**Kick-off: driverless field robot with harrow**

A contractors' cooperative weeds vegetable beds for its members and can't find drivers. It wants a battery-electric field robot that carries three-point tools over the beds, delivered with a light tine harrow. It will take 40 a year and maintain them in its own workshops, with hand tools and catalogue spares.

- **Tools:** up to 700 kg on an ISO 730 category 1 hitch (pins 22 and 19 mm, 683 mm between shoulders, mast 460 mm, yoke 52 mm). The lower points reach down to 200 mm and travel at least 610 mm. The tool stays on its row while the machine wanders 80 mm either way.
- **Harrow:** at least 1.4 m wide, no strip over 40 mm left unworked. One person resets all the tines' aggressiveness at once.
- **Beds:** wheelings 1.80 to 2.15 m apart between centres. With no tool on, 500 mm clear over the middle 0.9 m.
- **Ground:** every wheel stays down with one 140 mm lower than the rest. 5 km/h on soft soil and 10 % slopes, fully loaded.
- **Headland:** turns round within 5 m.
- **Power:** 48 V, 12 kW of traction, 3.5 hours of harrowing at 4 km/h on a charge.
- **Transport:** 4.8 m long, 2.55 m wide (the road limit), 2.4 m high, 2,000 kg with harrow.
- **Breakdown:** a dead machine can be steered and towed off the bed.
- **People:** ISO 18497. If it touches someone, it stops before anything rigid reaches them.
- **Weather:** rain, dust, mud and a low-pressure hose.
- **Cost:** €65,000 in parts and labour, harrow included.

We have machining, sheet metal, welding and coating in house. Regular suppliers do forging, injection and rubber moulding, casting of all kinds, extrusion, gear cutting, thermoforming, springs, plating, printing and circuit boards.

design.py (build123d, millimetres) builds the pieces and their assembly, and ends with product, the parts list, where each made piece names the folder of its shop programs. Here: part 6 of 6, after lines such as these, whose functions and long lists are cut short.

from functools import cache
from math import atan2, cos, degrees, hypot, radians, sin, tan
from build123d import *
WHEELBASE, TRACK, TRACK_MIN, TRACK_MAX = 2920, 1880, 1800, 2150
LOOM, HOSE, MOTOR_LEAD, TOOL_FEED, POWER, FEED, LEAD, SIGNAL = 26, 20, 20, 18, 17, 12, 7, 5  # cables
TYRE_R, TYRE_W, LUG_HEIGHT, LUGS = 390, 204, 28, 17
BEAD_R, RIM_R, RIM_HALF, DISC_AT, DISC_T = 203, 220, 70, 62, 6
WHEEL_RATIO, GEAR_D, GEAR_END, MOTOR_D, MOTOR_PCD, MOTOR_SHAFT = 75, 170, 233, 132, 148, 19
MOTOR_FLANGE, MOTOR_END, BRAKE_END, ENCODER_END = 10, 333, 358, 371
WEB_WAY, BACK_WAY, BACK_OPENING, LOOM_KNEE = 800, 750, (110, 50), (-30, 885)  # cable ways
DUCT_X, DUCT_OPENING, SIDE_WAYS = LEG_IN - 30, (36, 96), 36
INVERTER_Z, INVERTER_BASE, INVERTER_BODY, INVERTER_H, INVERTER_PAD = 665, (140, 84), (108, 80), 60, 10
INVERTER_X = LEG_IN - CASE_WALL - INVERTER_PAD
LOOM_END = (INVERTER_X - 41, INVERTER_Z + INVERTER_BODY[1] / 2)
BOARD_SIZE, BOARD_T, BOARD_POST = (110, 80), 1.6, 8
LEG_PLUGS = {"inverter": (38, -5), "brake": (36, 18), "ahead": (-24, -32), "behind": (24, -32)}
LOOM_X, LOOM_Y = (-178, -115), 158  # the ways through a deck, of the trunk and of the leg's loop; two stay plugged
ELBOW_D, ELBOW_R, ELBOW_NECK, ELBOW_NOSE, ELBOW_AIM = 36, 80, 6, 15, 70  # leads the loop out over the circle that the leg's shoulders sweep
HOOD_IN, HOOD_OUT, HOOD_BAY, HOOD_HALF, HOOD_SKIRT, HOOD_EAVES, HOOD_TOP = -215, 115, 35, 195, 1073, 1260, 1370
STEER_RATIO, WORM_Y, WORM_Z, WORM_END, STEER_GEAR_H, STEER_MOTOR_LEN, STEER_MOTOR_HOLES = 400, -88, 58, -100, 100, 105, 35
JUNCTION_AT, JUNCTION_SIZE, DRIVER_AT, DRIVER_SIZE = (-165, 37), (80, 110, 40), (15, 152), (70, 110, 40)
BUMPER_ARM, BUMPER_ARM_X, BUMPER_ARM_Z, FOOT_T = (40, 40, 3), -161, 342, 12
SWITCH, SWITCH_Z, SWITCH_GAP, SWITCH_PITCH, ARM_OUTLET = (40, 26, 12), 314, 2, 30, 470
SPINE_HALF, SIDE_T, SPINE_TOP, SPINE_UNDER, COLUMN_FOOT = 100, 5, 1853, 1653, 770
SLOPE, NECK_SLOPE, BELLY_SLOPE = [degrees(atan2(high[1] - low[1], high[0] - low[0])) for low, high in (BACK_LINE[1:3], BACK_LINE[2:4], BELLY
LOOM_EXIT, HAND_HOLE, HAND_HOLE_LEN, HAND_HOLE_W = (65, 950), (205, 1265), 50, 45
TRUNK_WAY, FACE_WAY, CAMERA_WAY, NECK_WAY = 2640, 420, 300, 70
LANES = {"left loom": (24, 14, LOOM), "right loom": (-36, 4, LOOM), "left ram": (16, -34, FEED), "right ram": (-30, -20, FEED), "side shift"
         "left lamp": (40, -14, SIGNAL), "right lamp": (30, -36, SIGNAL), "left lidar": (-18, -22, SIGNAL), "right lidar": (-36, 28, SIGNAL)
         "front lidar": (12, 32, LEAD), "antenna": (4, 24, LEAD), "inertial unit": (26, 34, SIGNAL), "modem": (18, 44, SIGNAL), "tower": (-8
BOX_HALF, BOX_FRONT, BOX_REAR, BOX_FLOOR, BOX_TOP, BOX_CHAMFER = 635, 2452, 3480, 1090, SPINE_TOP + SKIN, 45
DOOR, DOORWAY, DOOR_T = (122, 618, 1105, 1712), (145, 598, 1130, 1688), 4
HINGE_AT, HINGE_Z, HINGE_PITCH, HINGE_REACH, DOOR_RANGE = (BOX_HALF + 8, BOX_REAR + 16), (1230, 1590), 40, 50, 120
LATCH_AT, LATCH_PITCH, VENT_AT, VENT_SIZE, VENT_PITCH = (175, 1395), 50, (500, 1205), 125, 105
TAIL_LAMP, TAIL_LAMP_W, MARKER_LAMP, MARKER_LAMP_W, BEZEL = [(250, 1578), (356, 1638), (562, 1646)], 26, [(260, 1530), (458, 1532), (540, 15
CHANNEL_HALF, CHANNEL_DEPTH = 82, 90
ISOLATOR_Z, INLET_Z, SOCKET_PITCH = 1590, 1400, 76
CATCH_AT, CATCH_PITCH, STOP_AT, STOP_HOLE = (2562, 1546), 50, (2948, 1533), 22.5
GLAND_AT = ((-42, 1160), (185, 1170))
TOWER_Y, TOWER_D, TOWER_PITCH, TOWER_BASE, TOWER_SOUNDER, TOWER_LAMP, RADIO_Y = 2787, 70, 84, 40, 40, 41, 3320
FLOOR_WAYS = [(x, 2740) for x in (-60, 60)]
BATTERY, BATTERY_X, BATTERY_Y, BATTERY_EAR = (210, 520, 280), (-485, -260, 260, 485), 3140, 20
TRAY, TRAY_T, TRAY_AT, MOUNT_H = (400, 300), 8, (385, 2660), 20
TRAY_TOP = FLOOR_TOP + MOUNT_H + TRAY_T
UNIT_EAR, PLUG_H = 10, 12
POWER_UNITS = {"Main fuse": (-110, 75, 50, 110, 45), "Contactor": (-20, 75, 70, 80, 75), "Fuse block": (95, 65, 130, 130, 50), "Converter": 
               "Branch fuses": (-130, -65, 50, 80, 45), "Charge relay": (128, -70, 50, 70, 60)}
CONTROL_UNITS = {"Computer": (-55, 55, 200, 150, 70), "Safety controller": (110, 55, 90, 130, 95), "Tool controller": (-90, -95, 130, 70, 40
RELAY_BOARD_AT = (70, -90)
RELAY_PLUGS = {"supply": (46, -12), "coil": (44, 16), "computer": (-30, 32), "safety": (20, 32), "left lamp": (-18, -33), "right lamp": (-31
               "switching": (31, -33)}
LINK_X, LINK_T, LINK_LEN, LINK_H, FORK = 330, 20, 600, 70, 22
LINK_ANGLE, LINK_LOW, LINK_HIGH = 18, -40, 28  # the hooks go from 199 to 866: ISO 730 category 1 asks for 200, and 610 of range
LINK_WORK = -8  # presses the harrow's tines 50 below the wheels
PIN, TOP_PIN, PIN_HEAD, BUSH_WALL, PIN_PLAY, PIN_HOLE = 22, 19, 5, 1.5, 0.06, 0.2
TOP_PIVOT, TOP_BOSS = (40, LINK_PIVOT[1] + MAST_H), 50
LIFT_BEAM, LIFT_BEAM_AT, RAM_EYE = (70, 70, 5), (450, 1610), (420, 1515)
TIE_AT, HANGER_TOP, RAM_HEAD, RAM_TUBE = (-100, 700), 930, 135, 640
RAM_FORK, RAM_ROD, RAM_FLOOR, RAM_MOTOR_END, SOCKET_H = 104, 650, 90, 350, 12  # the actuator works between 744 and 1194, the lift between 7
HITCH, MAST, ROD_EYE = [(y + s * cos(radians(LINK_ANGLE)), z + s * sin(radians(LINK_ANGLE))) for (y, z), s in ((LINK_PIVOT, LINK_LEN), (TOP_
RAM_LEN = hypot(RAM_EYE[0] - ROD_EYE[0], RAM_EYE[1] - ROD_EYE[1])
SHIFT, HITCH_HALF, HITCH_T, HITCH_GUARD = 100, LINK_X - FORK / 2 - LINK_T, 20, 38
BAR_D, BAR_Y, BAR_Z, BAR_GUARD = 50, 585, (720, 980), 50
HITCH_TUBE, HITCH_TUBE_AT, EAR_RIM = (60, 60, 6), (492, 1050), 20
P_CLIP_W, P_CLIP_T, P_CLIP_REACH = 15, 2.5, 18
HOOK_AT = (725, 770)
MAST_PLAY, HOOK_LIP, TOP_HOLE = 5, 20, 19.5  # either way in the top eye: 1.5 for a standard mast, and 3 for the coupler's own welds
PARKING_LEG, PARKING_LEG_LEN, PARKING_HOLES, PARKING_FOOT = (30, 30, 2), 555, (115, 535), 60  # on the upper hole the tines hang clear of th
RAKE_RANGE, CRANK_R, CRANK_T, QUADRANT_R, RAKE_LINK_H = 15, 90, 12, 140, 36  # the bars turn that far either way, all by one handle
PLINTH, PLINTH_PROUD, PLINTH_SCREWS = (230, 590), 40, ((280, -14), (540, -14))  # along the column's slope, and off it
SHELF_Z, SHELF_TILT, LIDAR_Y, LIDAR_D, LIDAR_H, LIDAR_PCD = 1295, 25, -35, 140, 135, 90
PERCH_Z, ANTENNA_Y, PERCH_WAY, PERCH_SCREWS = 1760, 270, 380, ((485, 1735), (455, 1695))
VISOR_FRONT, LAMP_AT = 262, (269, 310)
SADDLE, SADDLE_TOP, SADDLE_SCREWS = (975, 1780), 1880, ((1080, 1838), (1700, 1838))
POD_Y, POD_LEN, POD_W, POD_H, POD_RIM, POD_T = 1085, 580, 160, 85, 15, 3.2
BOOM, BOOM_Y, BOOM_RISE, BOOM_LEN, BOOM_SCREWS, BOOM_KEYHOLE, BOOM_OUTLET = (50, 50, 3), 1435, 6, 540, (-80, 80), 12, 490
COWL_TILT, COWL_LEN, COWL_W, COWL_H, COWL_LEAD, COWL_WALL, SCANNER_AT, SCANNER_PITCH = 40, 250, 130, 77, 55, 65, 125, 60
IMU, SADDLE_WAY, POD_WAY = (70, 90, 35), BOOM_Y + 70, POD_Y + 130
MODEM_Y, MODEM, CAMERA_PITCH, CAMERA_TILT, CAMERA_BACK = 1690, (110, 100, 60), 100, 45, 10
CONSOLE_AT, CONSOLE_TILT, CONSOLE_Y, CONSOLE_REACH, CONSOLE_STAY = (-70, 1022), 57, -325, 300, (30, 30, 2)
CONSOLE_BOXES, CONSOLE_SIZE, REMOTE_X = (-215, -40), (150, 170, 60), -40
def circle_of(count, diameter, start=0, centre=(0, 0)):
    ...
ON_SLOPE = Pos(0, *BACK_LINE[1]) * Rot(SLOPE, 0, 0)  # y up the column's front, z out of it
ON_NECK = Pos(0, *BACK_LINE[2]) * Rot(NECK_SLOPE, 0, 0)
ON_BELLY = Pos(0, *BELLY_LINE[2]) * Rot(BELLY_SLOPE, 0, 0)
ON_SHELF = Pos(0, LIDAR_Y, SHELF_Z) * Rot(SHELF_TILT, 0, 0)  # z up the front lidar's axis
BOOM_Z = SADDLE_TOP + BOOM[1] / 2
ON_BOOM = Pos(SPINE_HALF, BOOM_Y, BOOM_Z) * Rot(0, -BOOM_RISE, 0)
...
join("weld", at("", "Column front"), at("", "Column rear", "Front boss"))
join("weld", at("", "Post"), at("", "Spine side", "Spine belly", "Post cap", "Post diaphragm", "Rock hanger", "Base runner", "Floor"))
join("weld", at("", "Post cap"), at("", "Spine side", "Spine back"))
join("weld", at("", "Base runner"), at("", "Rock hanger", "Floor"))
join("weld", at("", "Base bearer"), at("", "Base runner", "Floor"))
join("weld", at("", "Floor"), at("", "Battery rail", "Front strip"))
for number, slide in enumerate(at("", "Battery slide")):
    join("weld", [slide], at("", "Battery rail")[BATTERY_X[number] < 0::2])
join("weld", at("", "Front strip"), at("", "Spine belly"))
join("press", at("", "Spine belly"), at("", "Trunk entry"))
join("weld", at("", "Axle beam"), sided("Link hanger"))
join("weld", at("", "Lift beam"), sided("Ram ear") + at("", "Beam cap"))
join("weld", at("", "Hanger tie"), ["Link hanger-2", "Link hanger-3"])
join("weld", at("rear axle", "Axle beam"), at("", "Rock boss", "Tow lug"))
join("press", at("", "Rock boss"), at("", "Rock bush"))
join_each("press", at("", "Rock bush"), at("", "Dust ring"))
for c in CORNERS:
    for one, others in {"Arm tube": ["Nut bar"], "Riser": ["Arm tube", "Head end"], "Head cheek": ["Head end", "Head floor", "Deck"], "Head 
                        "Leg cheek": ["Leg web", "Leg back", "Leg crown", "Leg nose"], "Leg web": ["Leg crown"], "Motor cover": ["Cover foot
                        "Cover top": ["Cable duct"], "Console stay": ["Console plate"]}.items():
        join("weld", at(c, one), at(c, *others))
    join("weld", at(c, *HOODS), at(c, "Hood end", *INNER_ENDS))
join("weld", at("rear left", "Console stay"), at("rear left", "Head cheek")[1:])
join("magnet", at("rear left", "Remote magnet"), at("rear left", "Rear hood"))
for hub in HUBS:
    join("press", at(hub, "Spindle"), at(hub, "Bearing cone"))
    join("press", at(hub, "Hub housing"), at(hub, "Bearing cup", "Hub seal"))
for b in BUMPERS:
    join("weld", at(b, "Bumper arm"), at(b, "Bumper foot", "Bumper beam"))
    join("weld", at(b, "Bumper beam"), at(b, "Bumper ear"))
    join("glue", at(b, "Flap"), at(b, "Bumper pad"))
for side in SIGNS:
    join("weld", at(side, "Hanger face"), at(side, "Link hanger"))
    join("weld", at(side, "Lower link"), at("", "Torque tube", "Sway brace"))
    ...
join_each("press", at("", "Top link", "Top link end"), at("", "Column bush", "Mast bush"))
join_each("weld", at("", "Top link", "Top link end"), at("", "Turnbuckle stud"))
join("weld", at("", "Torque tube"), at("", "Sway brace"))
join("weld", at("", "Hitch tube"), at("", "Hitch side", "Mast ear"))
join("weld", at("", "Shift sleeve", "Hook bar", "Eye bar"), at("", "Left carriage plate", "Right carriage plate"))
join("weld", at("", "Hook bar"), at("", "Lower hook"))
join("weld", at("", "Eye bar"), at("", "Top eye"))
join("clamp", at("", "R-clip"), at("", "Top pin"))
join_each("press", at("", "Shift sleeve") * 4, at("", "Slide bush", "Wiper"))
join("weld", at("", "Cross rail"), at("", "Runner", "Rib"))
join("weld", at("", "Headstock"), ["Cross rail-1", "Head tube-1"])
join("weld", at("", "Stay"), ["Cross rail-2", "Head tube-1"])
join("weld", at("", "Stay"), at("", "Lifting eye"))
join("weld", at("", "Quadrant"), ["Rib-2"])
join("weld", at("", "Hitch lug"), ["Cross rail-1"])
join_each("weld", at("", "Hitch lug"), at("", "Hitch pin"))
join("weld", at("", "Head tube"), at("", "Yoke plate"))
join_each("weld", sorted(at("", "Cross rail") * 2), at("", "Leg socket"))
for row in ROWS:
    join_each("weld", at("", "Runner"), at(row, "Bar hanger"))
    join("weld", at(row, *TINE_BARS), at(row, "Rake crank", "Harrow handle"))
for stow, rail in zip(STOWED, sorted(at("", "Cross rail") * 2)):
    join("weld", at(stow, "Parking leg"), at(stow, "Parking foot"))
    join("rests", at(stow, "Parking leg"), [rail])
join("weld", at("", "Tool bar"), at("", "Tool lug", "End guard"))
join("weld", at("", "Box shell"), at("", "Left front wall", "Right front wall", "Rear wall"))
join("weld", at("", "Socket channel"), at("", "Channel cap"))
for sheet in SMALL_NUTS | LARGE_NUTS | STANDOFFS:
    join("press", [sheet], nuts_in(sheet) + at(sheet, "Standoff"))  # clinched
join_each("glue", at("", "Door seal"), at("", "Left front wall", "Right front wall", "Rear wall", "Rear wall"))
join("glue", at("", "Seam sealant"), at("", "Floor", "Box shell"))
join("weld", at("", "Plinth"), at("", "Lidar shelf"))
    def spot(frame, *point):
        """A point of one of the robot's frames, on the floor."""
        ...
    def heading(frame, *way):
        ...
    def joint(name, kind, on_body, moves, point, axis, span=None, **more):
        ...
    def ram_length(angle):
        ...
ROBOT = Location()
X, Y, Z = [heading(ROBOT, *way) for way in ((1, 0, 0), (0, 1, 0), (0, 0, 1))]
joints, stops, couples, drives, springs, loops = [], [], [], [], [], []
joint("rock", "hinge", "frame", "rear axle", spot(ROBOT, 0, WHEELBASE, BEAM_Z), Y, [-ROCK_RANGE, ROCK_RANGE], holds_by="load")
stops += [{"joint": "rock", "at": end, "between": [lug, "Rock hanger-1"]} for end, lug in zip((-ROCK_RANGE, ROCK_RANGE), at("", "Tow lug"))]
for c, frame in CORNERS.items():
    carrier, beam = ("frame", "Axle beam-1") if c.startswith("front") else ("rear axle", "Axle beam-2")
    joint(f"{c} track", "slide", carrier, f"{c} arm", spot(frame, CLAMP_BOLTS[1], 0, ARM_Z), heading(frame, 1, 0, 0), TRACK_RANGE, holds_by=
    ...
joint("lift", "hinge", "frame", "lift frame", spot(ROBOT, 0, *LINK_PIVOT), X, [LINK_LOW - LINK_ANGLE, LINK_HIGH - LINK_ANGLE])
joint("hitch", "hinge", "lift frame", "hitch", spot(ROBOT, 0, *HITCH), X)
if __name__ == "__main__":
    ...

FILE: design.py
    joint("top link", "hinge", "frame", "top link", spot(ROBOT, 0, *TOP_PIVOT), X)
    loops.append({"between": ["top link", "hitch"], "at": spot(ROBOT, 0, *MAST), "axis": X})
    joint("side shift", "slide", "hitch", "tool", spot(ROBOT, 0, BAR_Y, BAR_Z[0]), X, [-SHIFT, SHIFT])
    stops += [{"joint": "side shift", "at": sign * SHIFT, "between": ["Shift sleeve-1", side]} for sign, side in zip((1, -1), at("", "Hitch side"))]
    joint("rake", "hinge", "tool", HANDLE_ROW, spot(ROWS[HANDLE_ROW], 0, 0, 0), X, [-RAKE_RANGE, RAKE_RANGE], holds_by=["Harrow handle-1", "Quadrant-1"])
    stops += [{"joint": "rake", "at": end, "between": ["Rake bolt-1", "Quadrant-1"]} for end in (-RAKE_RANGE, RAKE_RANGE)]
    joint("rake link", "hinge", HANDLE_ROW, "rake link", spot(CRANKS[HANDLE_ROW], CRANK_T, 0, CRANK_R), X)
    for row in CRANK_ROWS:
        joint(row, "hinge", "tool", row, spot(ROWS[row], 0, 0, 0), X)
        loops.append({"between": ["rake link", row], "at": spot(CRANKS[row], CRANK_T, 0, CRANK_R), "axis": X})
    drives.append({"joint": "lift", "by": ["Ram tube-1", "Ram rod-1"], "rated": 6200, "peak": 7500, "speed": 7, "brake": True})
    drives.append({"joint": "side shift", "by": ["Shift ram-1", "Shift rod-1"], "rated": 8000, "peak": 10000, "speed": 50, "brake": True})
    for side, sign in SIGNS.items():
        joint(f"{side} ram", "hinge", "frame", f"{side} ram", spot(ROBOT, sign * LINK_X, *RAM_EYE), X)
        joint(f"{side} rod", "slide", f"{side} ram", f"{side} rod", spot(RAMS[side], 0, 0, -RAM_TUBE), heading(RAMS[side], 0, 0, -1), [ram_length(end) - RAM_LEN for end in (LINK_HIGH, LINK_LOW)])
        loops.append({"between": [f"{side} rod", "lift frame"], "at": spot(ROBOT, sign * LINK_X, *ROD_EYE), "axis": X})
        joint(f"{side} latch", "hinge", f"{side} door", f"{side} latch", spot(LATCHES[side], 0, 0, 0), Y, holds_by=at(side, "Latch cam", "Latch body"))
        joint(f"{side} door", "hinge", "frame", f"{side} door", spot(HINGES[side], 0, 0, 0), (0, 0, -sign), [0, DOOR_RANGE], after={f"{side} latch": 180}, holds_by=at(side, "Latch cam") + ["Rear wall-1"])
        stops.append({"joint": f"{side} door", "at": DOOR_RANGE, "between": [at(side, "Hinge door leaf")[0], at(side, "Hinge frame leaf")[0]]})

    # ------------------------------------------------------------ order of assembly

    WAYS = {sign + axis: tuple((1 if sign == "+" else -1) * (axis == name) for name in "xyz") for sign in "+-" for axis in "xyz"}

    def put(copies, way="+z", travel=150, frame=None):
        """Steps that bring copies in from a way, taken in the frame or else in each copy's own axes. Those that come alike share a step."""
        steps = {}
        for copy in copies:
            steps.setdefault(heading(frame or PLACES[copy], *WAYS[way]), []).append(copy)
        return [{"put": names, "from": start, "travel": travel} for start, names in steps.items()]

    def bring(copies, way, travel, frame=ROBOT):
        return put(copies, way, travel, frame)

    def drive_in(label, *names):
        """Screws, each along its own axis."""
        return [step for name in names for step in put(at(label, name), "+z", int(SCREWS[name].split("x")[-1]) + 20)]

    def first(copies):
        return [{"put": copies}]

    def group(name, steps, way, travel, frame=ROBOT):
        """Built aside, then brought in as one."""
        return [{"group": name, "steps": steps}, *bring(["@" + name], way, travel, frame)]

    def with_nuts(sheet):
        return first([sheet]) + put(nuts_in(sheet), "+z", 10) + put(at(sheet, "Standoff"), "-z", 10)

    def cartridge(hub):
        cups, cones, frame = at(hub, "Bearing cup"), at(hub, "Bearing cone"), HUBS[hub]
        return (first(at(hub, "Hub housing")) + bring([cups[0], cones[0]], "-z", 45, frame) + bring(at(hub, "Hub seal"), "-z", 20, frame) + bring(at(hub, "Spindle"), "-z", 175, frame)
                + bring([cups[1], cones[1]], "+z", 105, frame) + bring(at(hub, "Lock nut"), "+z", 80, frame) + put(at(hub, "Key"), "+x", 30))

    def bumper(b):
        frame = BUMPERS[b]
        steps = first(at(b, "Bumper beam")) + bring(at(b, "Bumper ear"), "-z", 80) + bring(at(b, "Bumper arm"), "+y", 20, frame) + bring(at(b, "Bumper foot"), "+y", 20, frame)
        steps += put(at(b, "Lead grommet"), "+z", 20) + bring(at(b, "Bumper switch"), "-z", 40) + drive_in(b, "Switch screw")
        steps += bring(at(b, "Flap"), "-z", 80) + put(at(b, "Flap pin"), "-z", 330) + put(at(b, "E-clip"), "-x", 20) + bring(at(b, "Flap spring", "Stop nut"), "-z", 150)
        steps += drive_in(b, "Guide screw") + bring(at(b, "Bumper pad"), "-y", 20, frame)
        return group(f"{b} bumper", steps, "-y", 60, frame) + drive_in(b, "Foot screw")

    def leg(c):
        frame, axis = CORNERS[c], WHEELS[c]
        steps = first(at(c, "Leg web")) + bring(at(c, "Leg crown"), "+z", 30) + bring(at(c, "Leg cheek"), "+x", 300, frame) + bring(at(c, "Leg back"), "-x", 60, frame) + bring(at(c, "Leg nose"), "+x", 30, frame)
        steps += bring(at(c, "Wheel gear", "Planet carrier", "Sun shaft"), "-z", 60, axis) + group(f"{c} wheel hub", cartridge(f"{c} wheel"), "-z", 90, axis) + drive_in(c, "Wheel hub screw")
        steps += bring(at(c, "Wheel stator", "Wheel rotor", "Wheel brake", "Wheel encoder"), "+z", 70, axis) + drive_in(c, "Wheel motor screw")
        steps += bring(at(c, "Cable cleat"), "-z", 100) + drive_in(c, "Cleat screw")
        steps += bring(at(c, "Drive case"), "-x", 20, frame) + drive_in(c, "Case screw") + bring(at(c, "Back entry"), "-x", 200, frame) + bring(at(c, "Duct entry"), "-z", 20) + put(at(c, "Breather"), "+z", 20)
        steps += put(at(c, "Inverter"), "+z", 200) + drive_in(c, "Inverter screw") + put(at(c, "Board post"), "+z", 100)
        steps += put(at(c, "Leg board"), "+z", 100) + drive_in(c, "Board screw") + bring(at(c, "Drive lid"), "-x", 30, frame) + drive_in(c, "Lid screw")
        cover = first(at(c, "Motor cover")) + bring(at(c, "Cover foot"), "-z", 20) + bring(at(c, "Cover top"), "+z", 20) + bring(at(c, "Cable duct"), "+z", 20)
        return steps + group(f"{c} motor cover", cover, "-x", 200, frame) + drive_in(c, "Cover screw")

    def corner(c):
        frame = CORNERS[c]
        steps = first(at(c, "Head end")) + bring(at(c, "Riser"), "-x", 30, frame) + bring(at(c, "Arm tube"), "-x", 60, frame) + bring(at(c, "Head floor"), "+x", 30, frame) + bring(at(c, "Head cheek"), "+x", 200, frame)
        steps += bring(at(c, "Deck"), "+z", 30)
        steps += bring(at(c, "Nut bar"), "-x", 260, frame) + bring(at(c, "Console stay"), "-y", 100) + put(at(c, "Console plate"), "+z", 30) + put(at(c, "Deck grommet", "Deck plug"), "+z", 20)
        steps += put(at(c, "Loop elbow"), "-z", 30) + put(at(c, "Elbow nut"), "+z", 20)
        gear = first(at(c, "Steering gear", "Worm wheel", "Worm")) + put(at(c, "Steering stator", "Steering rotor"), "+z", 40) + drive_in(c, "Steering motor screw")
        steps += group(f"{c} steering drive", gear + put(at(c, "Encoder magnet"), "+z", 20) + put(at(c, "Angle encoder"), "+z", 20) + drive_in(c, "Encoder screw"), "+z", 30)
        steps += group(f"{c} steering hub", cartridge(f"{c} steering"), "-z", 200) + drive_in(c, "Steering hub screw") + put(at(c, "Junction box", "Steering driver")) + drive_in(c, "Driver screw")
        steps += group(f"{c} leg", leg(c), "-z", 40) + put(at(c, "Crown bolt"), "+z", 180)
        steps += group(f"{c} hood", first(at(c, *HOODS)) + bring(at(c, "Hood end"), "+x", 20, frame) + bring(at(c, *INNER_ENDS), "-x", 60, frame), "+z", 200) + drive_in(c, "Hood screw")
        steps += put(at(c, "Console"), "+z", 60) + put(at(c, "Tool socket box"), "+z", 60) + drive_in(c, "Console screw") + put(at(c, "Remote magnet")) + put(at(c, "Remote control", "Remote screen"))
        steps += bring(at(c, "Tyre", "Rim"), "+x", 250, frame) + drive_in(c, "Wheel bolt") + [step for b in bumpers_of(c) for step in bumper(b)]
        if c in FRONT_CORNERS:
            clamp = bring(at(c, "Clamp plate"), "+z", 20) + drive_in(c, "Clamp bolt")
        else:  # in from behind, under the box
            clamp = [{"put": at(c, name), "path": [(0, 0, lift), heading(frame, 130, 0, 0), heading(ROBOT, 0, 900, 0)]} for name, lift in (("Clamp plate", 10), ("Clamp bolt", 50))]
        return group(f"{c} corner", steps, "+x", 400, frame) + clamp

    def fasten(shank, shim, clip, nipple, travel=60):
        return put([shank], "-z", travel) + put([shim], "+z", 15) + put([clip], "-x", 40) + put([nipple], "+z", 15)

    def pin(number):
        return fasten(*pinned(number))

    def each(names, way, travel):
        return [step for name in names for step in bring(at("", name), way, travel)]

    # The frame is welded and coated before anything else goes on.
    order = first(["Spine belly-1"]) + each(["Column rear"], "-y", 20) + bring(["Spine side-1"], "+x", 20) + bring(["Spine side-2"], "-x", 20) + put(at("", "Top boss"), "+z", 110)
    order += group("spine back", with_nuts("Spine back-1"), "+z", 20) + each(["Column front", "Front boss"], "-y", 300) + bring(["Axle beam-1"], "+x", 600) + bring(["Lift beam-1"], "+x", 500) + bring(sided("Link hanger"), "-y", 200) + bring(sided("Hanger face"), "-y", 20) + bring(["Hanger tie-1"], "-z", 150)
    order += bring(at("left", "Ram ear"), "+x", 70) + bring(at("right", "Ram ear"), "-x", 70) + bring(["Beam cap-1"], "+x", 20) + bring(["Beam cap-2"], "-x", 20)
    order += bring(["Post-1"], "+y", 30) + each(["Post diaphragm", "Post cap"], "+z", 220)
    order += group("floor", with_nuts("Floor-1"), "-z", 250) + each(["Battery rail", "Battery slide"], "+z", 60)
    order += each(["Front strip"], "-y", 30) + each(["Base runner", "Base bearer", "Rock hanger"], "-z", 350)
    order += put(at("", "Column grommet", "Floor grommet", "Strip grommet", "Trunk grommet", "Spine grommet"), "+z", 20) + bring(["Edge guard-1"], "+x", 20) + bring(["Edge guard-2"], "-x", 20)
    order += each(["Trunk entry"], "-z", 20)
    axle = first(["Axle beam-2"]) + bring(["Rock boss-1"], "+y", 160) + bring(at("", "Tow lug"), "-z", 130) + put(at("", "Rock bush"), "+z", 60) + put(at("", "Dust ring"), "+z", 20)
    order += group("rear axle", axle, "-z", 200) + put(["Rock pin-1"], "+z", 200) + put(["Keeper-1"], "+z", 20) + drive_in("", "Pin screw", "Keeper screw") + put(["Large grease nipple-2"], "+z", 15)

    # Lift, side shift and harrow
    links = first(["Torque tube-1"]) + bring(["Sway brace-1"], "+y", 20, ON_LINK) + bring(at("left", "Lower link"), "+x", 20) + bring(at("right", "Lower link"), "-x", 20) + put(sided("Link bush"), "+z", 30)
    order += group("lift frame", links, "-z", 120) + pin(1) + pin(2)
    eyes = first(at("", *TURNBUCKLE)) + put(at("", "Top link", "Top link end"), "-y", 90) + put(at("", "Column bush", "Mast bush"), "+z", 30)
    order += group("top link", eyes, "+y", 350, ON_TOP_LINK) + fasten("Column pin-1", "Column shim-1", "Column clip-1", "Large grease nipple-1", 240)
    for number, (side, sign) in enumerate(SIGNS.items()):
        way_out = [heading(RAMS[side], 0, 0, -30), heading(ON_LINK, 0, -130, 0), heading(RAMS[side], 0, 0, 110), heading(ROBOT, sign * 300, 0, 0)]
        order += [{"put": at(side, "Ram motor", "Ram tube", "Ram rod"), "path": way_out}] + pin(5 + number) + pin(3 + number)
    carriage = first(["Left carriage plate-1"]) + bring(at("", "Shift sleeve"), "-x", 100) + bring(["Right carriage plate-1"], "-x", 100) + each(["Hook bar", "Eye bar"], "+y", 60)
    carriage += each(["Lower hook", "Top eye"], "+y", 100) + put(at("", "Slide bush"), "+z", 60) + put(at("", "Wiper"), "+z", 20) + bring(at("", "Shift ram", "Shift rod"), "-x", 280) + drive_in("", "Shift rod screw")
    hitch = first(["Hitch tube-1"]) + bring(["Mast ear-1", "Hitch side-1"], "+x", HITCH_HALF) + bring(["Mast ear-2", "Hitch side-2"], "-x", HITCH_HALF)
    hitch += group("carriage", carriage, "+y", 150) + bring(at("", "Shift bar"), "+x", 660) + drive_in("", "Bar screw", "Shift ram screw")
    order += group("hitch", hitch, "+y", 250) + pin(7) + pin(8) + fasten(*MAST_PINNED)
    order += [step for place in P_CLIPS for step in put(at(place, "P-clip"), "+z", 20) + drive_in(place, "P-clip screw")]
    order += [{"put": [screw], "path": [heading(ROBOT, 0, -60, 0), (0, 0, 60), heading(ROBOT, sign * 250, 0, 0)]} for screw, sign in zip(at("", "Hitch screw"), SIGNS.values())]
    harrow = first(["Cross rail-1"]) + each(["Runner", "Rib"], "+z", 60) + bring(["Cross rail-2"], "+y", 20) + each(["Headstock"], "-y", 150)
    harrow += each(["Head tube", "Stay", "Yoke plate", "Hitch lug", "Lifting eye", "Quadrant", "Leg socket"], "+z", 100) + put(at("", "Hitch pin"), "+z", 30)
    harrow += bring([copy for row in ROWS for copy in at(row, "Bar hanger")], "-z", 20)
    for row in ROWS:
        bar = first(at(row, *TINE_BARS)) + bring(at(row, "Rake crank", "Harrow handle"), "+z", 40) + bring(at(row, "Tine"), "-z", 40) + put(at(row, "Tine screw"), "+z", 25)
        harrow += group(row, bar, "-z", 300) + put(at(row, "Pivot screw"), "+z", 40)
    harrow += each(["Rake link"], "+x", 30) + put([copy for row in ROWS for copy in at(row, "Crank screw")], "+z", 40) + put(["Rake washer-1"], "+z", 20) + drive_in(HANDLE_ROW, "Rake bolt")
    for stow, frame in STOWED.items():
        harrow += group(stow, first(at(stow, "Parking leg")) + put(at(stow, "Parking foot"), "+x", 20), "+x", PARKING_LEG_LEN + 20, frame) + drive_in(stow, "Parking bolt") + put(at(stow, "Wing nut"), "+z", 30)
    tool_bar = first(["Tool bar-1"]) + bring(["Tool lug-1"], "+x", 800) + bring(["Tool lug-2"], "-x", 800) + bring(["End guard-1"], "+x", 20) + bring(["End guard-2"], "-x", 20)
    harrow += group("tool bar", tool_bar, "-z", 150) + drive_in("", "Tool lug bolt")
    order += [{"group": "harrow", "steps": harrow}, {"put": ["@harrow"], "path": [(0, 0, HOOK_LIP + PIN / 2 + 2), heading(ROBOT, 0, 200, 0)]}]
    order += put(["Top pin-1"], "-z", 110) + put(["Mast shim-2"], "+z", 30) + put(["R-clip-1"], "+y", 50)

    # Electrics, then the box over them. In service the batteries are drawn out along their slides through the doors.
    for side, name, table in (("left", "Power tray", POWER_UNITS), ("right", "Control tray", CONTROL_UNITS)):
        steps = first(at(side, name)) + put(at(side, *table)) + drive_in(side, "Unit screw") + put(at(side, "Board post")) + put(at(side, "Relay board"))
        order += put(at(side, "Rubber mount"), "+z", 30) + group(name.lower(), steps + drive_in(side, "Board screw"), "+z", 100) + drive_in(side, "Tray screw")
    order += put(at("", "Battery"), "+z", 100) + drive_in("", "Battery screw")
    box = with_nuts("Box shell-1") + [step for side, wall in zip(SIGNS, STANDOFFS) for step in group(f"{side} wall", with_nuts(wall), "-y", 40)] + each(["Rear wall"], "+y", 40)
    box += group("socket channel", with_nuts("Socket channel-1") + each(["Channel cap"], "+y", 100), "-y", 30) + drive_in("", "Channel screw")
    box += put(at("", "Isolator", "Charge inlet"), "+z", 150) + drive_in("", "Socket screw") + put(at("", "Stop button"), "+z", 50) + put(at("", "Button nut"), "-z", 50)
    box += put(["Radio antenna-1"], "+z", 30) + put(["Antenna nut-1"], "+z", 30) + put(at("", "Catch"), "+z", 20) + drive_in("", "Catch screw")
    box += bring(at("", "Door seal")[:2], "-y", 10) + bring(at("", "Door seal")[2:], "+y", 10)
    for side in SIGNS:
        steps = with_nuts(*at(side, "Rear door")) + put(at(side, "Vent"), "+z", 60) + drive_in(side, "Vent screw") + bring(at(side, "Hinge frame leaf", "Hinge door leaf"), "+y", 80) + drive_in(side, "Hinge door screw")
        box += group(f"{side} door", steps + bring(at(side, *TAIL_LAMPS), "+y", 10), "+y", 80) + drive_in(side, "Hinge frame screw")
        box += [{"put": at(side, "Latch body", "Latch cam"), "path": [heading(ROBOT, 0, -120, 0), (0, 0, -400)]}] + drive_in(side, "Latch screw")
        box += put(at(side, "Latch handle"), "+z", 20) + drive_in(side, "Handle screw")
    order += group("box", box, "+z", 800) + drive_in("", "Box screw") + [{"put": ["Seam sealant-1"], "in_place": "poured"}]
    order += each(["Left panel", "Right panel"], "-y", 20) + drive_in("", "Panel screw") + put(["Panel grommet-1"], "+z", 20)
    order += put(at("", "Tower base", "Tower sounder", *[f"{colour} tower lamp" for colour in ("White", "Green", "Amber", "Red")]), "+z", 30) + drive_in("", "Tower screw")

    # Sensors and lamps
    lamps = first(["Visor-1"]) + bring(at("", "Lamp body", "Lamp lens"), "-z", 40) + drive_in("", "Lamp screw")
    order += group("visor", lamps, "-y", 250) + drive_in("", "Visor screw")
    lidar = first(["Plinth-1"]) + put(["Lidar shelf-1"], "+z", 60) + put(at("plinth", "Lead grommet"), "+z", 20) + put(["Front lidar-1"], "+z", 30) + drive_in("", "Front lidar screw")
    lidar += put(["Row camera-1"], "-y", 120) + drive_in("", "Camera screw")
    perch = first(["Perch-1"]) + put(at("perch", "Lead grommet"), "+z", 20) + put(["GNSS antenna-1"], "+z", 20) + drive_in("", "Antenna screw")
    order += group("front lidar", lidar, "+z", 60, ON_SLOPE) + group("perch", perch, "-y", 150)
    booms = first(["Boom root-1"]) + put(sided("Boom"), "+x", 20) + put(["Boom grommet-1"] + sided("Lead grommet"), "+z", 20) + put(sided("Cowl")[::2], "+z", 100) + put(sided("Cowl")[1::2], "+z", 20)
    booms += put(sided("Side lidar"), "+x", 140) + drive_in("left", "Side lidar screw") + drive_in("right", "Side lidar screw")
    order += group("saddle", with_nuts("Saddle-1") + put(at("", "Saddle grommet"), "+z", 20), "+z", 80) + drive_in("", "Bracket screw")
    order += put(at("", "Inertial unit", "Modem"), "+z", 20) + drive_in("", "Saddle unit screw") + put(["Pod-1"], "+z", 60) + drive_in("", "Pod screw")
    order += group("booms", booms, "+z", 120) + put(at("", "Boom screw"), "+z", 80)

    # The four corners are built and tested on the bench, and slid into the beams.
    order += [step for c in CORNERS for step in corner(c)] + [step for axle in AXLES for step in drive_in(axle, "Gib screw")]

    # ------------------------------------------------------------ electrics; inside the covers
    # Battery rail, 51.2 V, 250 A, 420 A peak: four batteries in parallel, isolator, 400 A fuse, contactor with precharge, fuse block; 95 mm2 red and black.
    #   Ahead of the contactor, the branch fuses take 20 A to the converter, and 160 A (35 mm2) through the charge relay to the inlet, whose poles are dead until that closes.
    #   Four 100 A ways feed the corner looms and the legs' loops (2 x 25 mm2), a 60 A way the tool controller (2 x 10 mm2).
    #   A loom also holds 24 V, CAN, the two stop channels going out and the leg's two bumper channels coming back.
    # Charging: the batteries report charge, current and temperature on CAN to the computer and, through the inlet, to the charger, which ends the charge by them.
    #   The charger's own 24 V comes in on the inlet's auxiliary contacts, last to make and first to break. It wakes the batteries' management boards and closes the charge relay,
    #   so a flat robot charges with nothing of its own alive. The pilot contact makes before these, and the safety controller opens the stop channels on it.
    #   At 10 % of charge, or after 30 minutes idle, the computer parks and sends the converter to standby; the isolator, turned off and on, wakes it.
    # Control rail, 24 V, 25 A: the converter, whose black lead is common to both rails, supplies the fuse block. Four 3 A ways go into the looms, a 10 A way to the tool socket box and a 10 A way to the relay board,
    #   and from this to the computer, the safety controller, the contactor's coil, the two work lamps, and each door's fan (the left blows in, the right out) and light strips.
    #   The computer switches the lamps, and the fans with the strips, by two transistors on that board.
    # Each corner: the loom and the leg's loop plug into the junction box, whose 30 A fuse feeds the steering driver (45 A peak, 4 mm2). The driver has the steering motor
    #   with its encoder, and the angle encoder. The inverter (150 A peak) has the wheel motor (3 x 16 mm2) and its encoder.
    #   The leg board feeds the 24 V brake only while both stop channels and the inverter's release are high, and reads the brake's voltage back to the inverter.
    #   It also takes the bumper switches; on a front leg a link plug in its spare socket joins the supply to both channels.
    # The tool controller (25 A a channel, 2.5 mm2) has the two lift actuators and the side shift, each with brake and position sensor.
    #   The lift holds a height, or floats: with its brakes open it holds a set current, and the ball screws, which run back, let the tool ride on the soil.
    #   The front bumpers and the lower links share room: the lift goes below -30 degrees only while both front legs stand within 75 degrees of straight, and they turn further only above it.
    # The computer has the GNSS antenna, inertial unit, modem, row camera, console, converter and batteries.
    # The safety controller has the three lidars, the two stop buttons, the radio receiver, the inlet's pilot and the signal tower with its sounder; through the fuse block's terminals it has
    #   each leg's bumpers on inputs of their own, and the remote control's lead in the tool socket box. It alone drives the two stop channels.
    #   A trip opens both: every driver and the tool controller lose torque, the brakes lose their supply and close, and the relay board drops the contactor.
    #   It closes them again only once the relays and the contactor have reported open. It sounds for 2 s before the robot moves off, turns its legs or works the lift,
    #   and all the while in reverse. From the wheel encoders it holds the robot to 0.3 m/s in reverse, crabwise, in a spin (at the box's rear corners), and whenever a lidar sees something within 4 m.
    #   From that speed a bumper stops it in 52 mm (9 to trip, 30 in 0.1 s, 13 on wet soil): the flap swings 58, and steel stands 76 behind the pad's nose.
    #   The front lidar's protective field is as wide as the robot and reaches 1.5 m ahead of the bumpers; the stop from full speed takes 0.7 m.

    cables = []

    def cable(d, *runs, finish="black rubber", sweep=5):
        """Each run is a body, a frame and the cable's corners in it. Corners are rounded as widely as they can be, up to sweep diameters."""
        owners, corners = zip(*[(body, Vector(spot(frame, *point))) for body, frame, *points in runs for point in points])
        legs = [b - a for a, b in zip(corners, corners[1:])]
        ways = [leg.normalized() for leg in legs]
        halves = [0, *[tan(radians(a.get_angle(b)) / 2) for a, b in zip(ways, ways[1:])], 0]
        through = [(owners[0], corners[0], ways[0])]
        for k in range(1, len(legs)):
            before, after = ways[k - 1], ways[k]
            if halves[k] > 0.01:
                radius = min(sweep * d, *[legs[j].length / (halves[j] + halves[j + 1]) for j in (k - 1, k)])
                middle = corners[k] + (after - before).normalized() * radius * (hypot(1, halves[k]) - 1)
                arc = [(corners[k] - before * radius * halves[k], before), (middle, (before + after).normalized()), (corners[k] + after * radius * halves[k], after)]
                through += [(owners[k], point, way) for point, way in arc if (point - through[-1][1]).length > d / 2]
        through = [step for step in through if (step[1] - corners[-1]).length > d / 2] + [(owners[-1], corners[-1], ways[-1])]
        cables.append({"d": d, "finish": finish, "through": [[body, tuple(point), tuple(way)] for body, point, way in through]})

    def fixed(*corners):
        return "frame", ROBOT, *corners

    def plug(name, x, row, height):
        """A socket on a unit in the box, then the point that high above the floor where its cable turns away."""
        sign, unit = (1, POWER_UNITS[name]) if name in POWER_UNITS else (-1, CONTROL_UNITS[name])
        place = (sign * TRAY_AT[0] + unit[0] + x, TRAY_AT[1] + unit[1] + plug_rows(unit[3])[row])
        return (*place, TRAY_TOP + unit[4] + PLUG_H), (*place, height)

    def terminal(name, height):
        x, y = RELAY_PLUGS[name]
        place = (RELAY_BOARD_AT[0] - TRAY_AT[0] + x, RELAY_BOARD_AT[1] + TRAY_AT[1] + y)
        return (*place, TRAY_TOP + BOARD_POST + BOARD_T), (*place, height)

    def pole(battery, x, side, height):
        place = (BATTERY_X[battery] + x, BATTERY_Y + 18 * side)
        return (*place, BATTERY_Z + BATTERY[2] + 2 * PLUG_H), (*place, height)

    BOARD_X = INVERTER_X - INVERTER_H - BOARD_POST - BOARD_T
    OVER_BOARD = BOARD_X - 28

    def board_plug(name, aside=0):
        x, y = LEG_PLUGS[name]
        return [(out, x + aside, INVERTER_Z - y) for out in (BOARD_X, OVER_BOARD)]

    def link(d, start, end, *between, **more):
        cable(d, fixed(*start, *between, *end[::-1]), **more)

    def lane(name, z):
        """Straight up through the entry plate in the spine's belly, to that height."""
        x, y, _ = LANES[name]
        return [(x, TRUNK_WAY + y, height) for height in (1560, SPINE_UNDER - 5, SPINE_UNDER + 10, z)]

    def on_slope(frame, x, along, out):
        return tuple((frame * Pos(x, along, out)).position)

    # Battery and control rails
    RED = "#b8201c rubber"
    isolator_back, inlet_back = BOX_REAR - CHANNEL_DEPTH - 50, BOX_REAR - CHANNEL_DEPTH - 35
    for side, finish in ((-1, RED), (1, "black rubber")):
        for battery in range(len(BATTERY_X) - 1):
            link(POWER, pole(battery, 30, side, 1505), pole(battery + 1, -30, side, 1505), finish=finish)
    for battery in range(len(BATTERY_X) - 1):
        link(SIGNAL, pole(battery, 12, 0, 1550), pole(battery + 1, -12, 0, 1550))
    link(SIGNAL, pole(0, -12, 0, 1530), plug("Computer", -78, -1, 1530))
    link(FEED, pole(2, 0, 1, 1580), [(12, inlet_back, INLET_Z), (12, 3270, INLET_Z)], (130, 3235, 1580))
    link(FEED, plug("Charge relay", 8, 0, 1545), [(-12, inlet_back, INLET_Z), (-12, 3270, INLET_Z)], (300, 2800, 1545), (190, 3060, 1545), (40, 3200, 1545), finish=RED)
    link(FEED, plug("Branch fuses", -7, -1, 1262), plug("Charge relay", -8, -1, 1262), finish=RED)
    link(FEED, plug("Contactor", -17, 0, 1250), plug("Branch fuses", 8, -1, 1250), finish=RED)
    link(SIGNAL, plug("Charge relay", -8, 0, 1520), [(6, inlet_back, INLET_Z - 15), (6, 3200, INLET_Z - 15)], (330, 2720, 1520), (175, 2860, 1520), (140, 3080, 1520))
    link(SIGNAL, pole(3, 12, 0, 1610), [(-6, inlet_back, INLET_Z - 15), (-6, 3290, INLET_Z - 15)], (110, 3290, 1610), (110, 3290, 1340), (-6, 3240, 1340))
    link(SIGNAL, plug("Computer", -25, 0, 1340), plug("Converter", 0, 0, 1340), (-440, 2575, 1340), (300, 2575, 1340))
    link(SIGNAL, terminal("switching", 1280), plug("Computer", 0, 0, 1280))
    link(SIGNAL, plug("Safety controller", 18, -1, 1425), [(0, inlet_back, INLET_Z + 15), (0, 3300, INLET_Z + 15)], (-140, 2830, 1425), (-140, 3080, 1425), (-40, 3150, 1415))
    link(POWER, pole(0, -30, -1, ISOLATOR_Z), [(-12, isolator_back, ISOLATOR_Z), (-12, 3200, ISOLATOR_Z)], finish=RED)
    link(POWER, [(12, isolator_back, ISOLATOR_Z), (12, 3260, ISOLATOR_Z)], plug("Main fuse", 0, -1, 1500), (170, 3100, 1680), finish=RED)
    link(POWER, plug("Main fuse", -5, 0, 1275), plug("Contactor", 15, 0, 1275), finish=RED)
    link(POWER, plug("Contactor", 12, -1, 1275), plug("Fuse block", 2, -1, 1275), finish=RED)
    link(POWER, pole(3, 30, 1, 1500), plug("Fuse block", 30, -1, 1500))
    link(FEED, plug("Branch fuses", 0, 0, 1235), plug("Converter", -40, 0, 1235), finish=RED)
    link(LEAD, plug("Fuse block", 18, 1, 1225), terminal("supply", 1225), (440, 2505, 1225), (-200, 2505, 1225))
    link(TOOL_FEED, plug("Fuse block", 14, 0, 1300), plug("Tool controller", 40, 0, 1300), (470, 2510, 1300), (-300, 2510, 1300))
    link(SIGNAL, terminal("coil", 1315), plug("Contactor", -16, -1, 1315), (200, 2670, 1315))
    link(FEED, plug("Converter", 70, -1, 1235), plug("Fuse block", 44, 1, 1235), (590, 2660, 1235), finish=RED)
    link(FEED, plug("Fuse block", 50, -1, 1262), plug("Converter", 50, 0, 1262), (605, 2770, 1262), (605, 2560, 1262))
    link(LEAD, plug("Safety controller", 5, 1, 1250), plug("Fuse block", -30, -1, 1240), (-150, 2810, 1250), (400, 2820, 1240))
    link(LEAD, terminal("computer", 1250), plug("Computer", 75, 0, 1250))
    link(LEAD, terminal("safety", 1265), plug("Safety controller", -20, 0, 1265))
    link(SIGNAL, plug("Computer", 75, 1, 1250), plug("Safety controller", -25, 1, 1250))
    link(SIGNAL, plug("Computer", -75, 0, 1230), plug("Tool controller", -40, -1, 1230))
    link(SIGNAL, plug("Safety controller", -30, 0, 1285), plug("Tool controller", 30, -1, 1285))
    link(SIGNAL, plug("Safety controller", -25, -1, STOP_AT[1]), [(42 - BOX_HALF, *STOP_AT), (-450, *STOP_AT)])
    link(SIGNAL, plug("Safety controller", 25, -1, 1490), [(BOX_HALF - 42, *STOP_AT), (450, *STOP_AT)], (150, 2810, 1490))
    link(SIGNAL, plug("Safety controller", -10, -1, 1780), [(0, RADIO_Y, BOX_TOP - 16), (0, RADIO_Y, 1780)], (-200, 3050, 1780))
    link(LEAD, plug("Safety controller", 8, -1, 1530), [(0, TOWER_Y, BOX_TOP), (0, TOWER_Y, 1780)], *lane("tower", 1700))
    for side, sign in SIGNS.items():
        start, fan = terminal(f"{side} fan", 1370 + 15 * sign), (sign * VENT_AT[0], BOX_REAR - 15, VENT_AT[1] + (VENT_PITCH - 22) / 2)
        cable(SIGNAL, fixed(*start, (sign * 612, 2490, 1370 + 15 * sign), (sign * 612, 3425, 1420), (sign * 570, 3440, 1500)), (f"{side} door", ROBOT, (sign * 450, 3450, 1450), (*fan[:2], 1320), fan))
        for rank, (x, z) in enumerate((MARKER_LAMP[-1], TAIL_LAMP[-1]), 1):
            root, inside = (fan[0] + sign * 6 * rank, fan[1] - 8 * rank, fan[2] - rank), fan[1] - 8 * rank
            cable(SIGNAL, (f"{side} door", ROBOT, root, (*root[:2], 1400), (sign * x, inside, z - 80), (sign * x, inside, z), (sign * x, DOOR_MID_Y + DOOR_T / 2, z)))

    # The corners. Each steering loop hangs 700 free from elbow to cleat, in abrasion-proof conduit, and stays clear of leg, case and tyre at any lock.
    for c, frame in CORNERS.items():
        sign, front = SIGNS[c.split()[1]], c.startswith("front")
        arm, leg, deck = f"{c} arm", f"{c} leg", DECKS[c]
        (ahead, loop), (trunk_x, loop_x), way = LOOM_SIDES[c], LOOM_X, LOOM_Y
        power, branch = [JUNCTION_AT[1] + y for y in plug_rows(JUNCTION_SIZE[1])]
        supply, output = [DRIVER_AT[0] + x for x in plug_rows(DRIVER_SIZE[1])]
        top = JUNCTION_SIZE[2] + PLUG_H
        into_head = arm, deck, (trunk_x, ahead * way, -25), (trunk_x, ahead * way, 140), (JUNCTION_AT[0] - 15, power, 140), (JUNCTION_AT[0] - 15, power, top)
        if front:
            run = fixed(*plug("Fuse block", -28 + 14 * sign, 0, 1410 + 22 * sign), *lane(f"{c.split()[1]} loom", 1750), (sign * 64, 2480, 1750), (sign * 64, 2200, 1700), on_slope(ON_BELLY, sign * 64, 748, 36),
                        on_slope(ON_BELLY, sign * 64, 500, 30), (sign * 40, 240, 1385), (sign * 14, -60, 1060), (sign * 14, *LOOM_EXIT), (sign * (SPINE_HALF + 5), *LOOM_EXIT), (sign * 225, *LOOM_EXIT),
                        (sign * 235, -175, 940), (sign * 225, -175, 725), (sign * 385, -175, 745))
            cable(LOOM, run, (arm, ROBOT, (sign * 560, -165, 930), (sign * (TRACK / 2 + trunk_x), -way, 975)), into_head, sweep=8)
        else:
            x, y = sign * FLOOR_WAYS[1][0], FLOOR_WAYS[1][1]
            run = fixed(*plug("Fuse block", -28 - 14 * sign, 1, 1380 - 20 * sign), (x, y, 1380 - 20 * sign), (x, y, 1020), (x, y, 780), (sign * 330, y, 780))
            cable(LOOM, run, (arm, ROBOT, (sign * 520, y, 950), (sign * (TRACK / 2 + trunk_x), WHEELBASE - way, 965)), into_head, sweep=8)
        loop_at, motor_at, (knee_x, knee_z) = JUNCTION_AT[0] + 13, WORM_END - STEER_MOTOR_LEN / 2, LOOM_KNEE
        cable(LOOM, (arm, deck, (loop_at, power, top), (loop_at, power, 145), (loop_x, loop * way, 145)),
              (arm, ELBOWS[c], (0, 0, -ELBOW_NECK), *[(out, 0, -ELBOW_NECK - ELBOW_R) for out in (0, ELBOW_R, 270)]), (arm, frame, (-5, loop * 485, 900)),
              (leg, frame, (8, loop * 430, 790), (-3, loop * 320, 790), (knee_x, loop * 185, knee_z), (knee_x, loop * 105, knee_z), (knee_x, 0, knee_z), (LOOM_END[0], 0, LOOM_END[1])), sweep=8)
        cable(FEED, (arm, deck, (loop_at, branch, top), (loop_at, branch, 95), (supply, DRIVER_AT[1], 95), (supply, DRIVER_AT[1], top)))
        cable(FEED, (arm, deck, (output, DRIVER_AT[1] - 12, top), (output, DRIVER_AT[1] - 12, 190), (motor_at - 2, WORM_Y, 190), (motor_at - 2, WORM_Y, WORM_Z + 40)))
        cable(SIGNAL, (arm, deck, (output, DRIVER_AT[1] + 12, top), (output, DRIVER_AT[1] + 12, 90), (85, 110, STEER_GEAR_H + 18), (85, 0, STEER_GEAR_H + 18), (28, 0, STEER_GEAR_H + 18)))
        under, flank, inside = INVERTER_Z - INVERTER_BODY[1] / 2, INVERTER_BODY[0] / 2, BUMPER_ARM_X
        brake, encoder = DISC_AT - (MOTOR_END + BRAKE_END) / 2, DISC_AT - (BRAKE_END + ENCODER_END) / 2
        cable(MOTOR_LEAD, (leg, frame, (DUCT_X, 0, under), (DUCT_X, 0, TYRE_R + MOTOR_D / 2)))
        cable(SIGNAL, (leg, frame, (DUCT_X, -SIDE_WAYS, under), (DUCT_X, -SIDE_WAYS, 560), (DUCT_X, -44, 452), (encoder - 3, -48, 450), (encoder, -20.5, TYRE_R + 20.5)))
        cable(SIGNAL, (leg, frame, *board_plug("brake"), (OVER_BOARD, SIDE_WAYS, under - 9), (DUCT_X, SIDE_WAYS, under - 9), (DUCT_X, SIDE_WAYS, 560), (DUCT_X, 44, 452), (brake, 58, 448),
                       (brake, 42.4, TYRE_R + 42.4)), sweep=4)
        cable(SIGNAL, (leg, frame, *board_plug("inverter"), (OVER_BOARD, 82, INVERTER_Z + 5), (INVERTER_X - 35, 82, INVERTER_Z + 5), (INVERTER_X - 35, flank, INVERTER_Z + 5)))
        sockets, switch_y = ["ahead", "behind"], BEAM_INSIDE + SWITCH[2] / 2
        for b, angle in zip(bumpers_of(c), BUMPER_TURNS[c].values()):
            to, socket = (1, "behind") if angle else (-1, "ahead")
            sockets.remove(socket)
            cable(SIGNAL, (leg, frame, *board_plug(socket), (OVER_BOARD, to * SIDE_WAYS, BACK_WAY), (inside, to * SIDE_WAYS, BACK_WAY), (inside, to * 100, 640), (inside, to * 100, BUMPER_ARM_Z),
                           (inside, to * ARM_OUTLET, BUMPER_ARM_Z), (inside, to * ARM_OUTLET, 290)),
                  (leg, BUMPERS[b], (0, -ARM_OUTLET + 10, BUMPER_ARM_Z), (0, switch_y, BUMPER_ARM_Z), (0, switch_y, SWITCH_Z + SWITCH[1] / 2)), sweep=4)
        for socket in sockets:
            for output in (1.3, 3.8):  # pins 3 and 4, from the supply on pin 1
                cable(1.2, (leg, frame, *board_plug(socket, -3.8), *board_plug(socket, output)[::-1]))

    # Along the spine
    def down_column(x, along, out):
        return (x, 640, 1690), on_slope(ON_BELLY, x, 735, out), on_slope(ON_BELLY, x, along, out)

    link(SIGNAL, plug("Computer", -60, -1, 1470), [(0, MODEM_Y + plug_rows(MODEM[1])[0], SADDLE_TOP + MODEM[2] + PLUG_H), (0, MODEM_Y + plug_rows(MODEM[1])[0], 1985)],
         *lane("modem", 1825), (0, SADDLE_WAY + 8, 1825), (0, SADDLE_WAY + 8, 1985))
    link(SIGNAL, plug("Computer", -40, -1, 1450), [(0, POD_Y + plug_rows(IMU[1])[1], SADDLE_TOP + IMU[2] + PLUG_H), (0, POD_Y + plug_rows(IMU[1])[1] + 15, 1952)],
         *lane("inertial unit", 1810), (0, SADDLE_WAY, 1810), (0, SADDLE_WAY - 4, 1865), (0, POD_WAY, 1865), (0, POD_WAY, 1945), sweep=3.6)
    link(LEAD, plug("Computer", -40, 1, 1500), [(0, ANTENNA_Y + 75, PERCH_Z + 23), (0, ANTENNA_Y + 104, PERCH_Z + 23)],
         *lane("antenna", 1790), (0, 540, 1790), on_slope(ON_NECK, 0, NECK_WAY, -35), on_slope(ON_NECK, 0, NECK_WAY, 36), sweep=3.6)
    link(LEAD, plug("Computer", -20, 1, 1475), [on_slope(ON_SHELF, 0, CAMERA_BACK, -40), on_slope(ON_SHELF, 0, CAMERA_BACK + 10, -40), on_slope(ON_SLOPE, 0, PLINTH[0] - 5, 22)], *lane("camera", 1750), (0, 900, 1750), (-12, 510, 1750),
         on_slope(ON_NECK, -12, 70, -15), on_slope(ON_NECK, -12, -8, -15), on_slope(ON_SLOPE, -12, FACE_WAY, -35), on_slope(ON_SLOPE, 0, CAMERA_WAY, -35), on_slope(ON_SLOPE, 0, CAMERA_WAY, 22), sweep=3.6)
    link(LEAD, plug("Safety controller", 25, 1, 1520), [on_slope(ON_SHELF, 0, LIDAR_D / 2, 40), on_slope(ON_SHELF, 0, LIDAR_D / 2 + 15, 40)],
         *lane("front lidar", 1770), (0, 900, 1770), (12, 500, 1770), on_slope(ON_NECK, 12, 90, -15), on_slope(ON_NECK, 12, -8, -15), on_slope(ON_SLOPE, 0, FACE_WAY, -40), on_slope(ON_SLOPE, 0, FACE_WAY, 72), sweep=3.6)
    for side, sign in SIGNS.items():
        boom = COWLS[side] * ON_BOOM
        cable(SIGNAL, fixed(*plug("Safety controller", 12 + 8 * sign, 0, 1535 - 8 * sign), *lane(f"{side} lidar", 1835), (sign * 8, SADDLE_WAY, 1835), (sign * 7, SADDLE_WAY, BOOM_Z), (sign * 4, BOOM_Y + 7, BOOM_Z), (sign * SPINE_HALF, BOOM_Y + 7, BOOM_Z)),
              ("frame", boom, (BOOM_OUTLET, 0, 0), (BOOM_OUTLET, 0, -70)), ("frame", COWLS[side] * COWL_AT, (SCANNER_AT - 90, 0, -55), (SCANNER_AT - 56, 0, -55)), sweep=4)

        def out_of_column(x, rank, along=520):
            """Along the belly and out of the hand hole, in that place of its three."""
            y, z = circle_of(1, 56 * rank, SLOPE, HAND_HOLE)[0]
            return *down_column(sign * x, along, 36 + 20 * rank), (sign * x, y, z), (sign * (SPINE_HALF + 50), y, z)

        lamp = (sign * LAMP_AT[0], LAMP_AT[1] + 32, VISOR_Z - 72)
        cable(SIGNAL, fixed(*terminal(f"{side} lamp", 1415 - 8 * sign), *lane(f"{side} lamp", 1685), *out_of_column(14, 1), (sign * 200, 385, 1480), (lamp[0], 385, lamp[2]), lamp))
        cable(FEED, fixed(*plug("Tool controller", -10 + 10 * sign, 0, 1460 - 12 * sign), *lane(f"{side} ram", 1705), *out_of_column(36, 0, 310), (sign * 230, 215, 1100)),
              (f"{side} ram", RAMS[side], (0, -78, -450), (0, -78, -RAM_MOTOR_END - SOCKET_H)))

    def through_clip(*places):
        return [(P_CLIP_REACH, along, P_CLIP_T + FEED / 2) for along in places]

    face = HITCH_TUBE_AT[0] - HITCH_TUBE[0] / 2 - P_CLIP_T - FEED / 2
    cable(FEED, fixed(*plug("Tool controller", -40, 0, 1505), *lane("side shift", 1725), *out_of_column(24, -1)), ("frame", P_CLIPS["column"], *through_clip(-30, 45)), fixed((-100, 232, 715)),
          ("hitch", ROBOT, (-200, 465, 715)), ("hitch", P_CLIPS["hitch"], *through_clip(100, -50)), ("hitch", ROBOT, (-272, face, HITCH_TUBE_AT[1] + 50), (-272, face, 850), (-272, BAR_Y - 34, 850)), sweep=10)

    # Under the box's front edge to the console and the tool socket box
    front_of = CONSOLE_Y - CONSOLE_SIZE[1] / 2
    (strip_x, strip_z), (panel_x, panel_z) = GLAND_AT
    cable(HOSE, fixed(*plug("Computer", 30, 0, 1345), (strip_x, 2640, 1345), (strip_x, 2620, strip_z), (strip_x, BOX_FRONT - 10, strip_z), (strip_x, 2370, strip_z), (10, 2380, 960), (150, 2400, 985),
                      (220, 2420, 1105), (560, 2420, 1120)), ("rear left arm", CONSOLE["rear left"], (CONSOLE_BOXES[0], front_of - 110, 50), (CONSOLE_BOXES[0], front_of, 50)), sweep=8)
    cable(HOSE, fixed(*plug("Fuse block", 42, 0, 1370), (panel_x, 2620, 1370), (panel_x, 2600, panel_z), (panel_x, PANEL_Y - 10, panel_z), (panel_x + 20, 2365, panel_z), (345, 2380, 1120), (370, 2390, 965),
                      (520, 2390, 975), (580, 2390, 1090)), ("rear left arm", CONSOLE["rear left"], (CONSOLE_BOXES[1], front_of - 110, 50), (CONSOLE_BOXES[1], front_of, 50)), sweep=8)

    # The remote control's lead hangs over the hood.
    socket = CONSOLE_BOXES[1] + CONSOLE_SIZE[0] / 2
    cable(FEED, ("rear left arm", CORNERS["rear left"], (REMOTE_X - 40, -60, HOOD_TOP + 45), (REMOTE_X - 40, -200, HOOD_TOP + 45), (REMOTE_X, -190, HOOD_TOP + 180), (REMOTE_X + 100, -110, HOOD_TOP + 150),
                 (HOOD_OUT + 20, -70, HOOD_TOP + 10), (HOOD_OUT + 9, 20, HOOD_SKIRT + 60), (HOOD_OUT + 12, -10, HOOD_SKIRT - 70), (HOOD_OUT, -220, HOOD_SKIRT - 120)),
          ("rear left arm", CONSOLE["rear left"], (socket + 100, CONSOLE_Y, 50), (socket, CONSOLE_Y, 50)), sweep=8)

    def steer(front, rear):
        return {f"{c} steering": front if c.startswith("front") else rear for c in CORNERS}

    product = {
        "name": "Naio Orio field robot with tine harrow",
        "yearly": 40,
        "pieces": pieces,
        "bodies": bodies,
        "joins": joins,
        "joints": joints,
        "stops": stops,
        "loops": loops,
        "couples": couples,
        "springs": springs,
        "drives": drives,
        "tools": [{"on": "Hook bar-1", "at": spot(ROBOT, 0, *HOOK_AT), "payload_kg": 700}],
        "rolls": {"along": heading(ROBOT, 0, -1, 0), "wheels": [[f"{c} wheel", at(c, "Tyre")[0]] for c in CORNERS]},
        "digs": [copy for row in ROWS for copy in at(row, "Tine")],
        "cables": cables,
        "order": order,
        "show": [
            {"move": {"lift": LINK_WORK - LINK_ANGLE}, "seconds": 1},
            {"move": {"roll": 700, "side shift": 80}, "seconds": 1.2},
            {"move": {"roll": 1400, "side shift": -80}, "seconds": 1.2},
            {"move": {"lift": LINK_HIGH - LINK_ANGLE, "side shift": 0}, "seconds": 1.2},
            {"move": steer(50, -50), "seconds": 1},
            {"move": steer(-50, 50), "seconds": 1.4},
            {"move": steer(0, 0) | {"lift": 0}, "seconds": 1},
        ],
        "spec": {"size": [4280, TRACK + 2 * HOOD_OUT, 2100], "grams": 1740000, "volts": 48, "watts": 12000},
    }
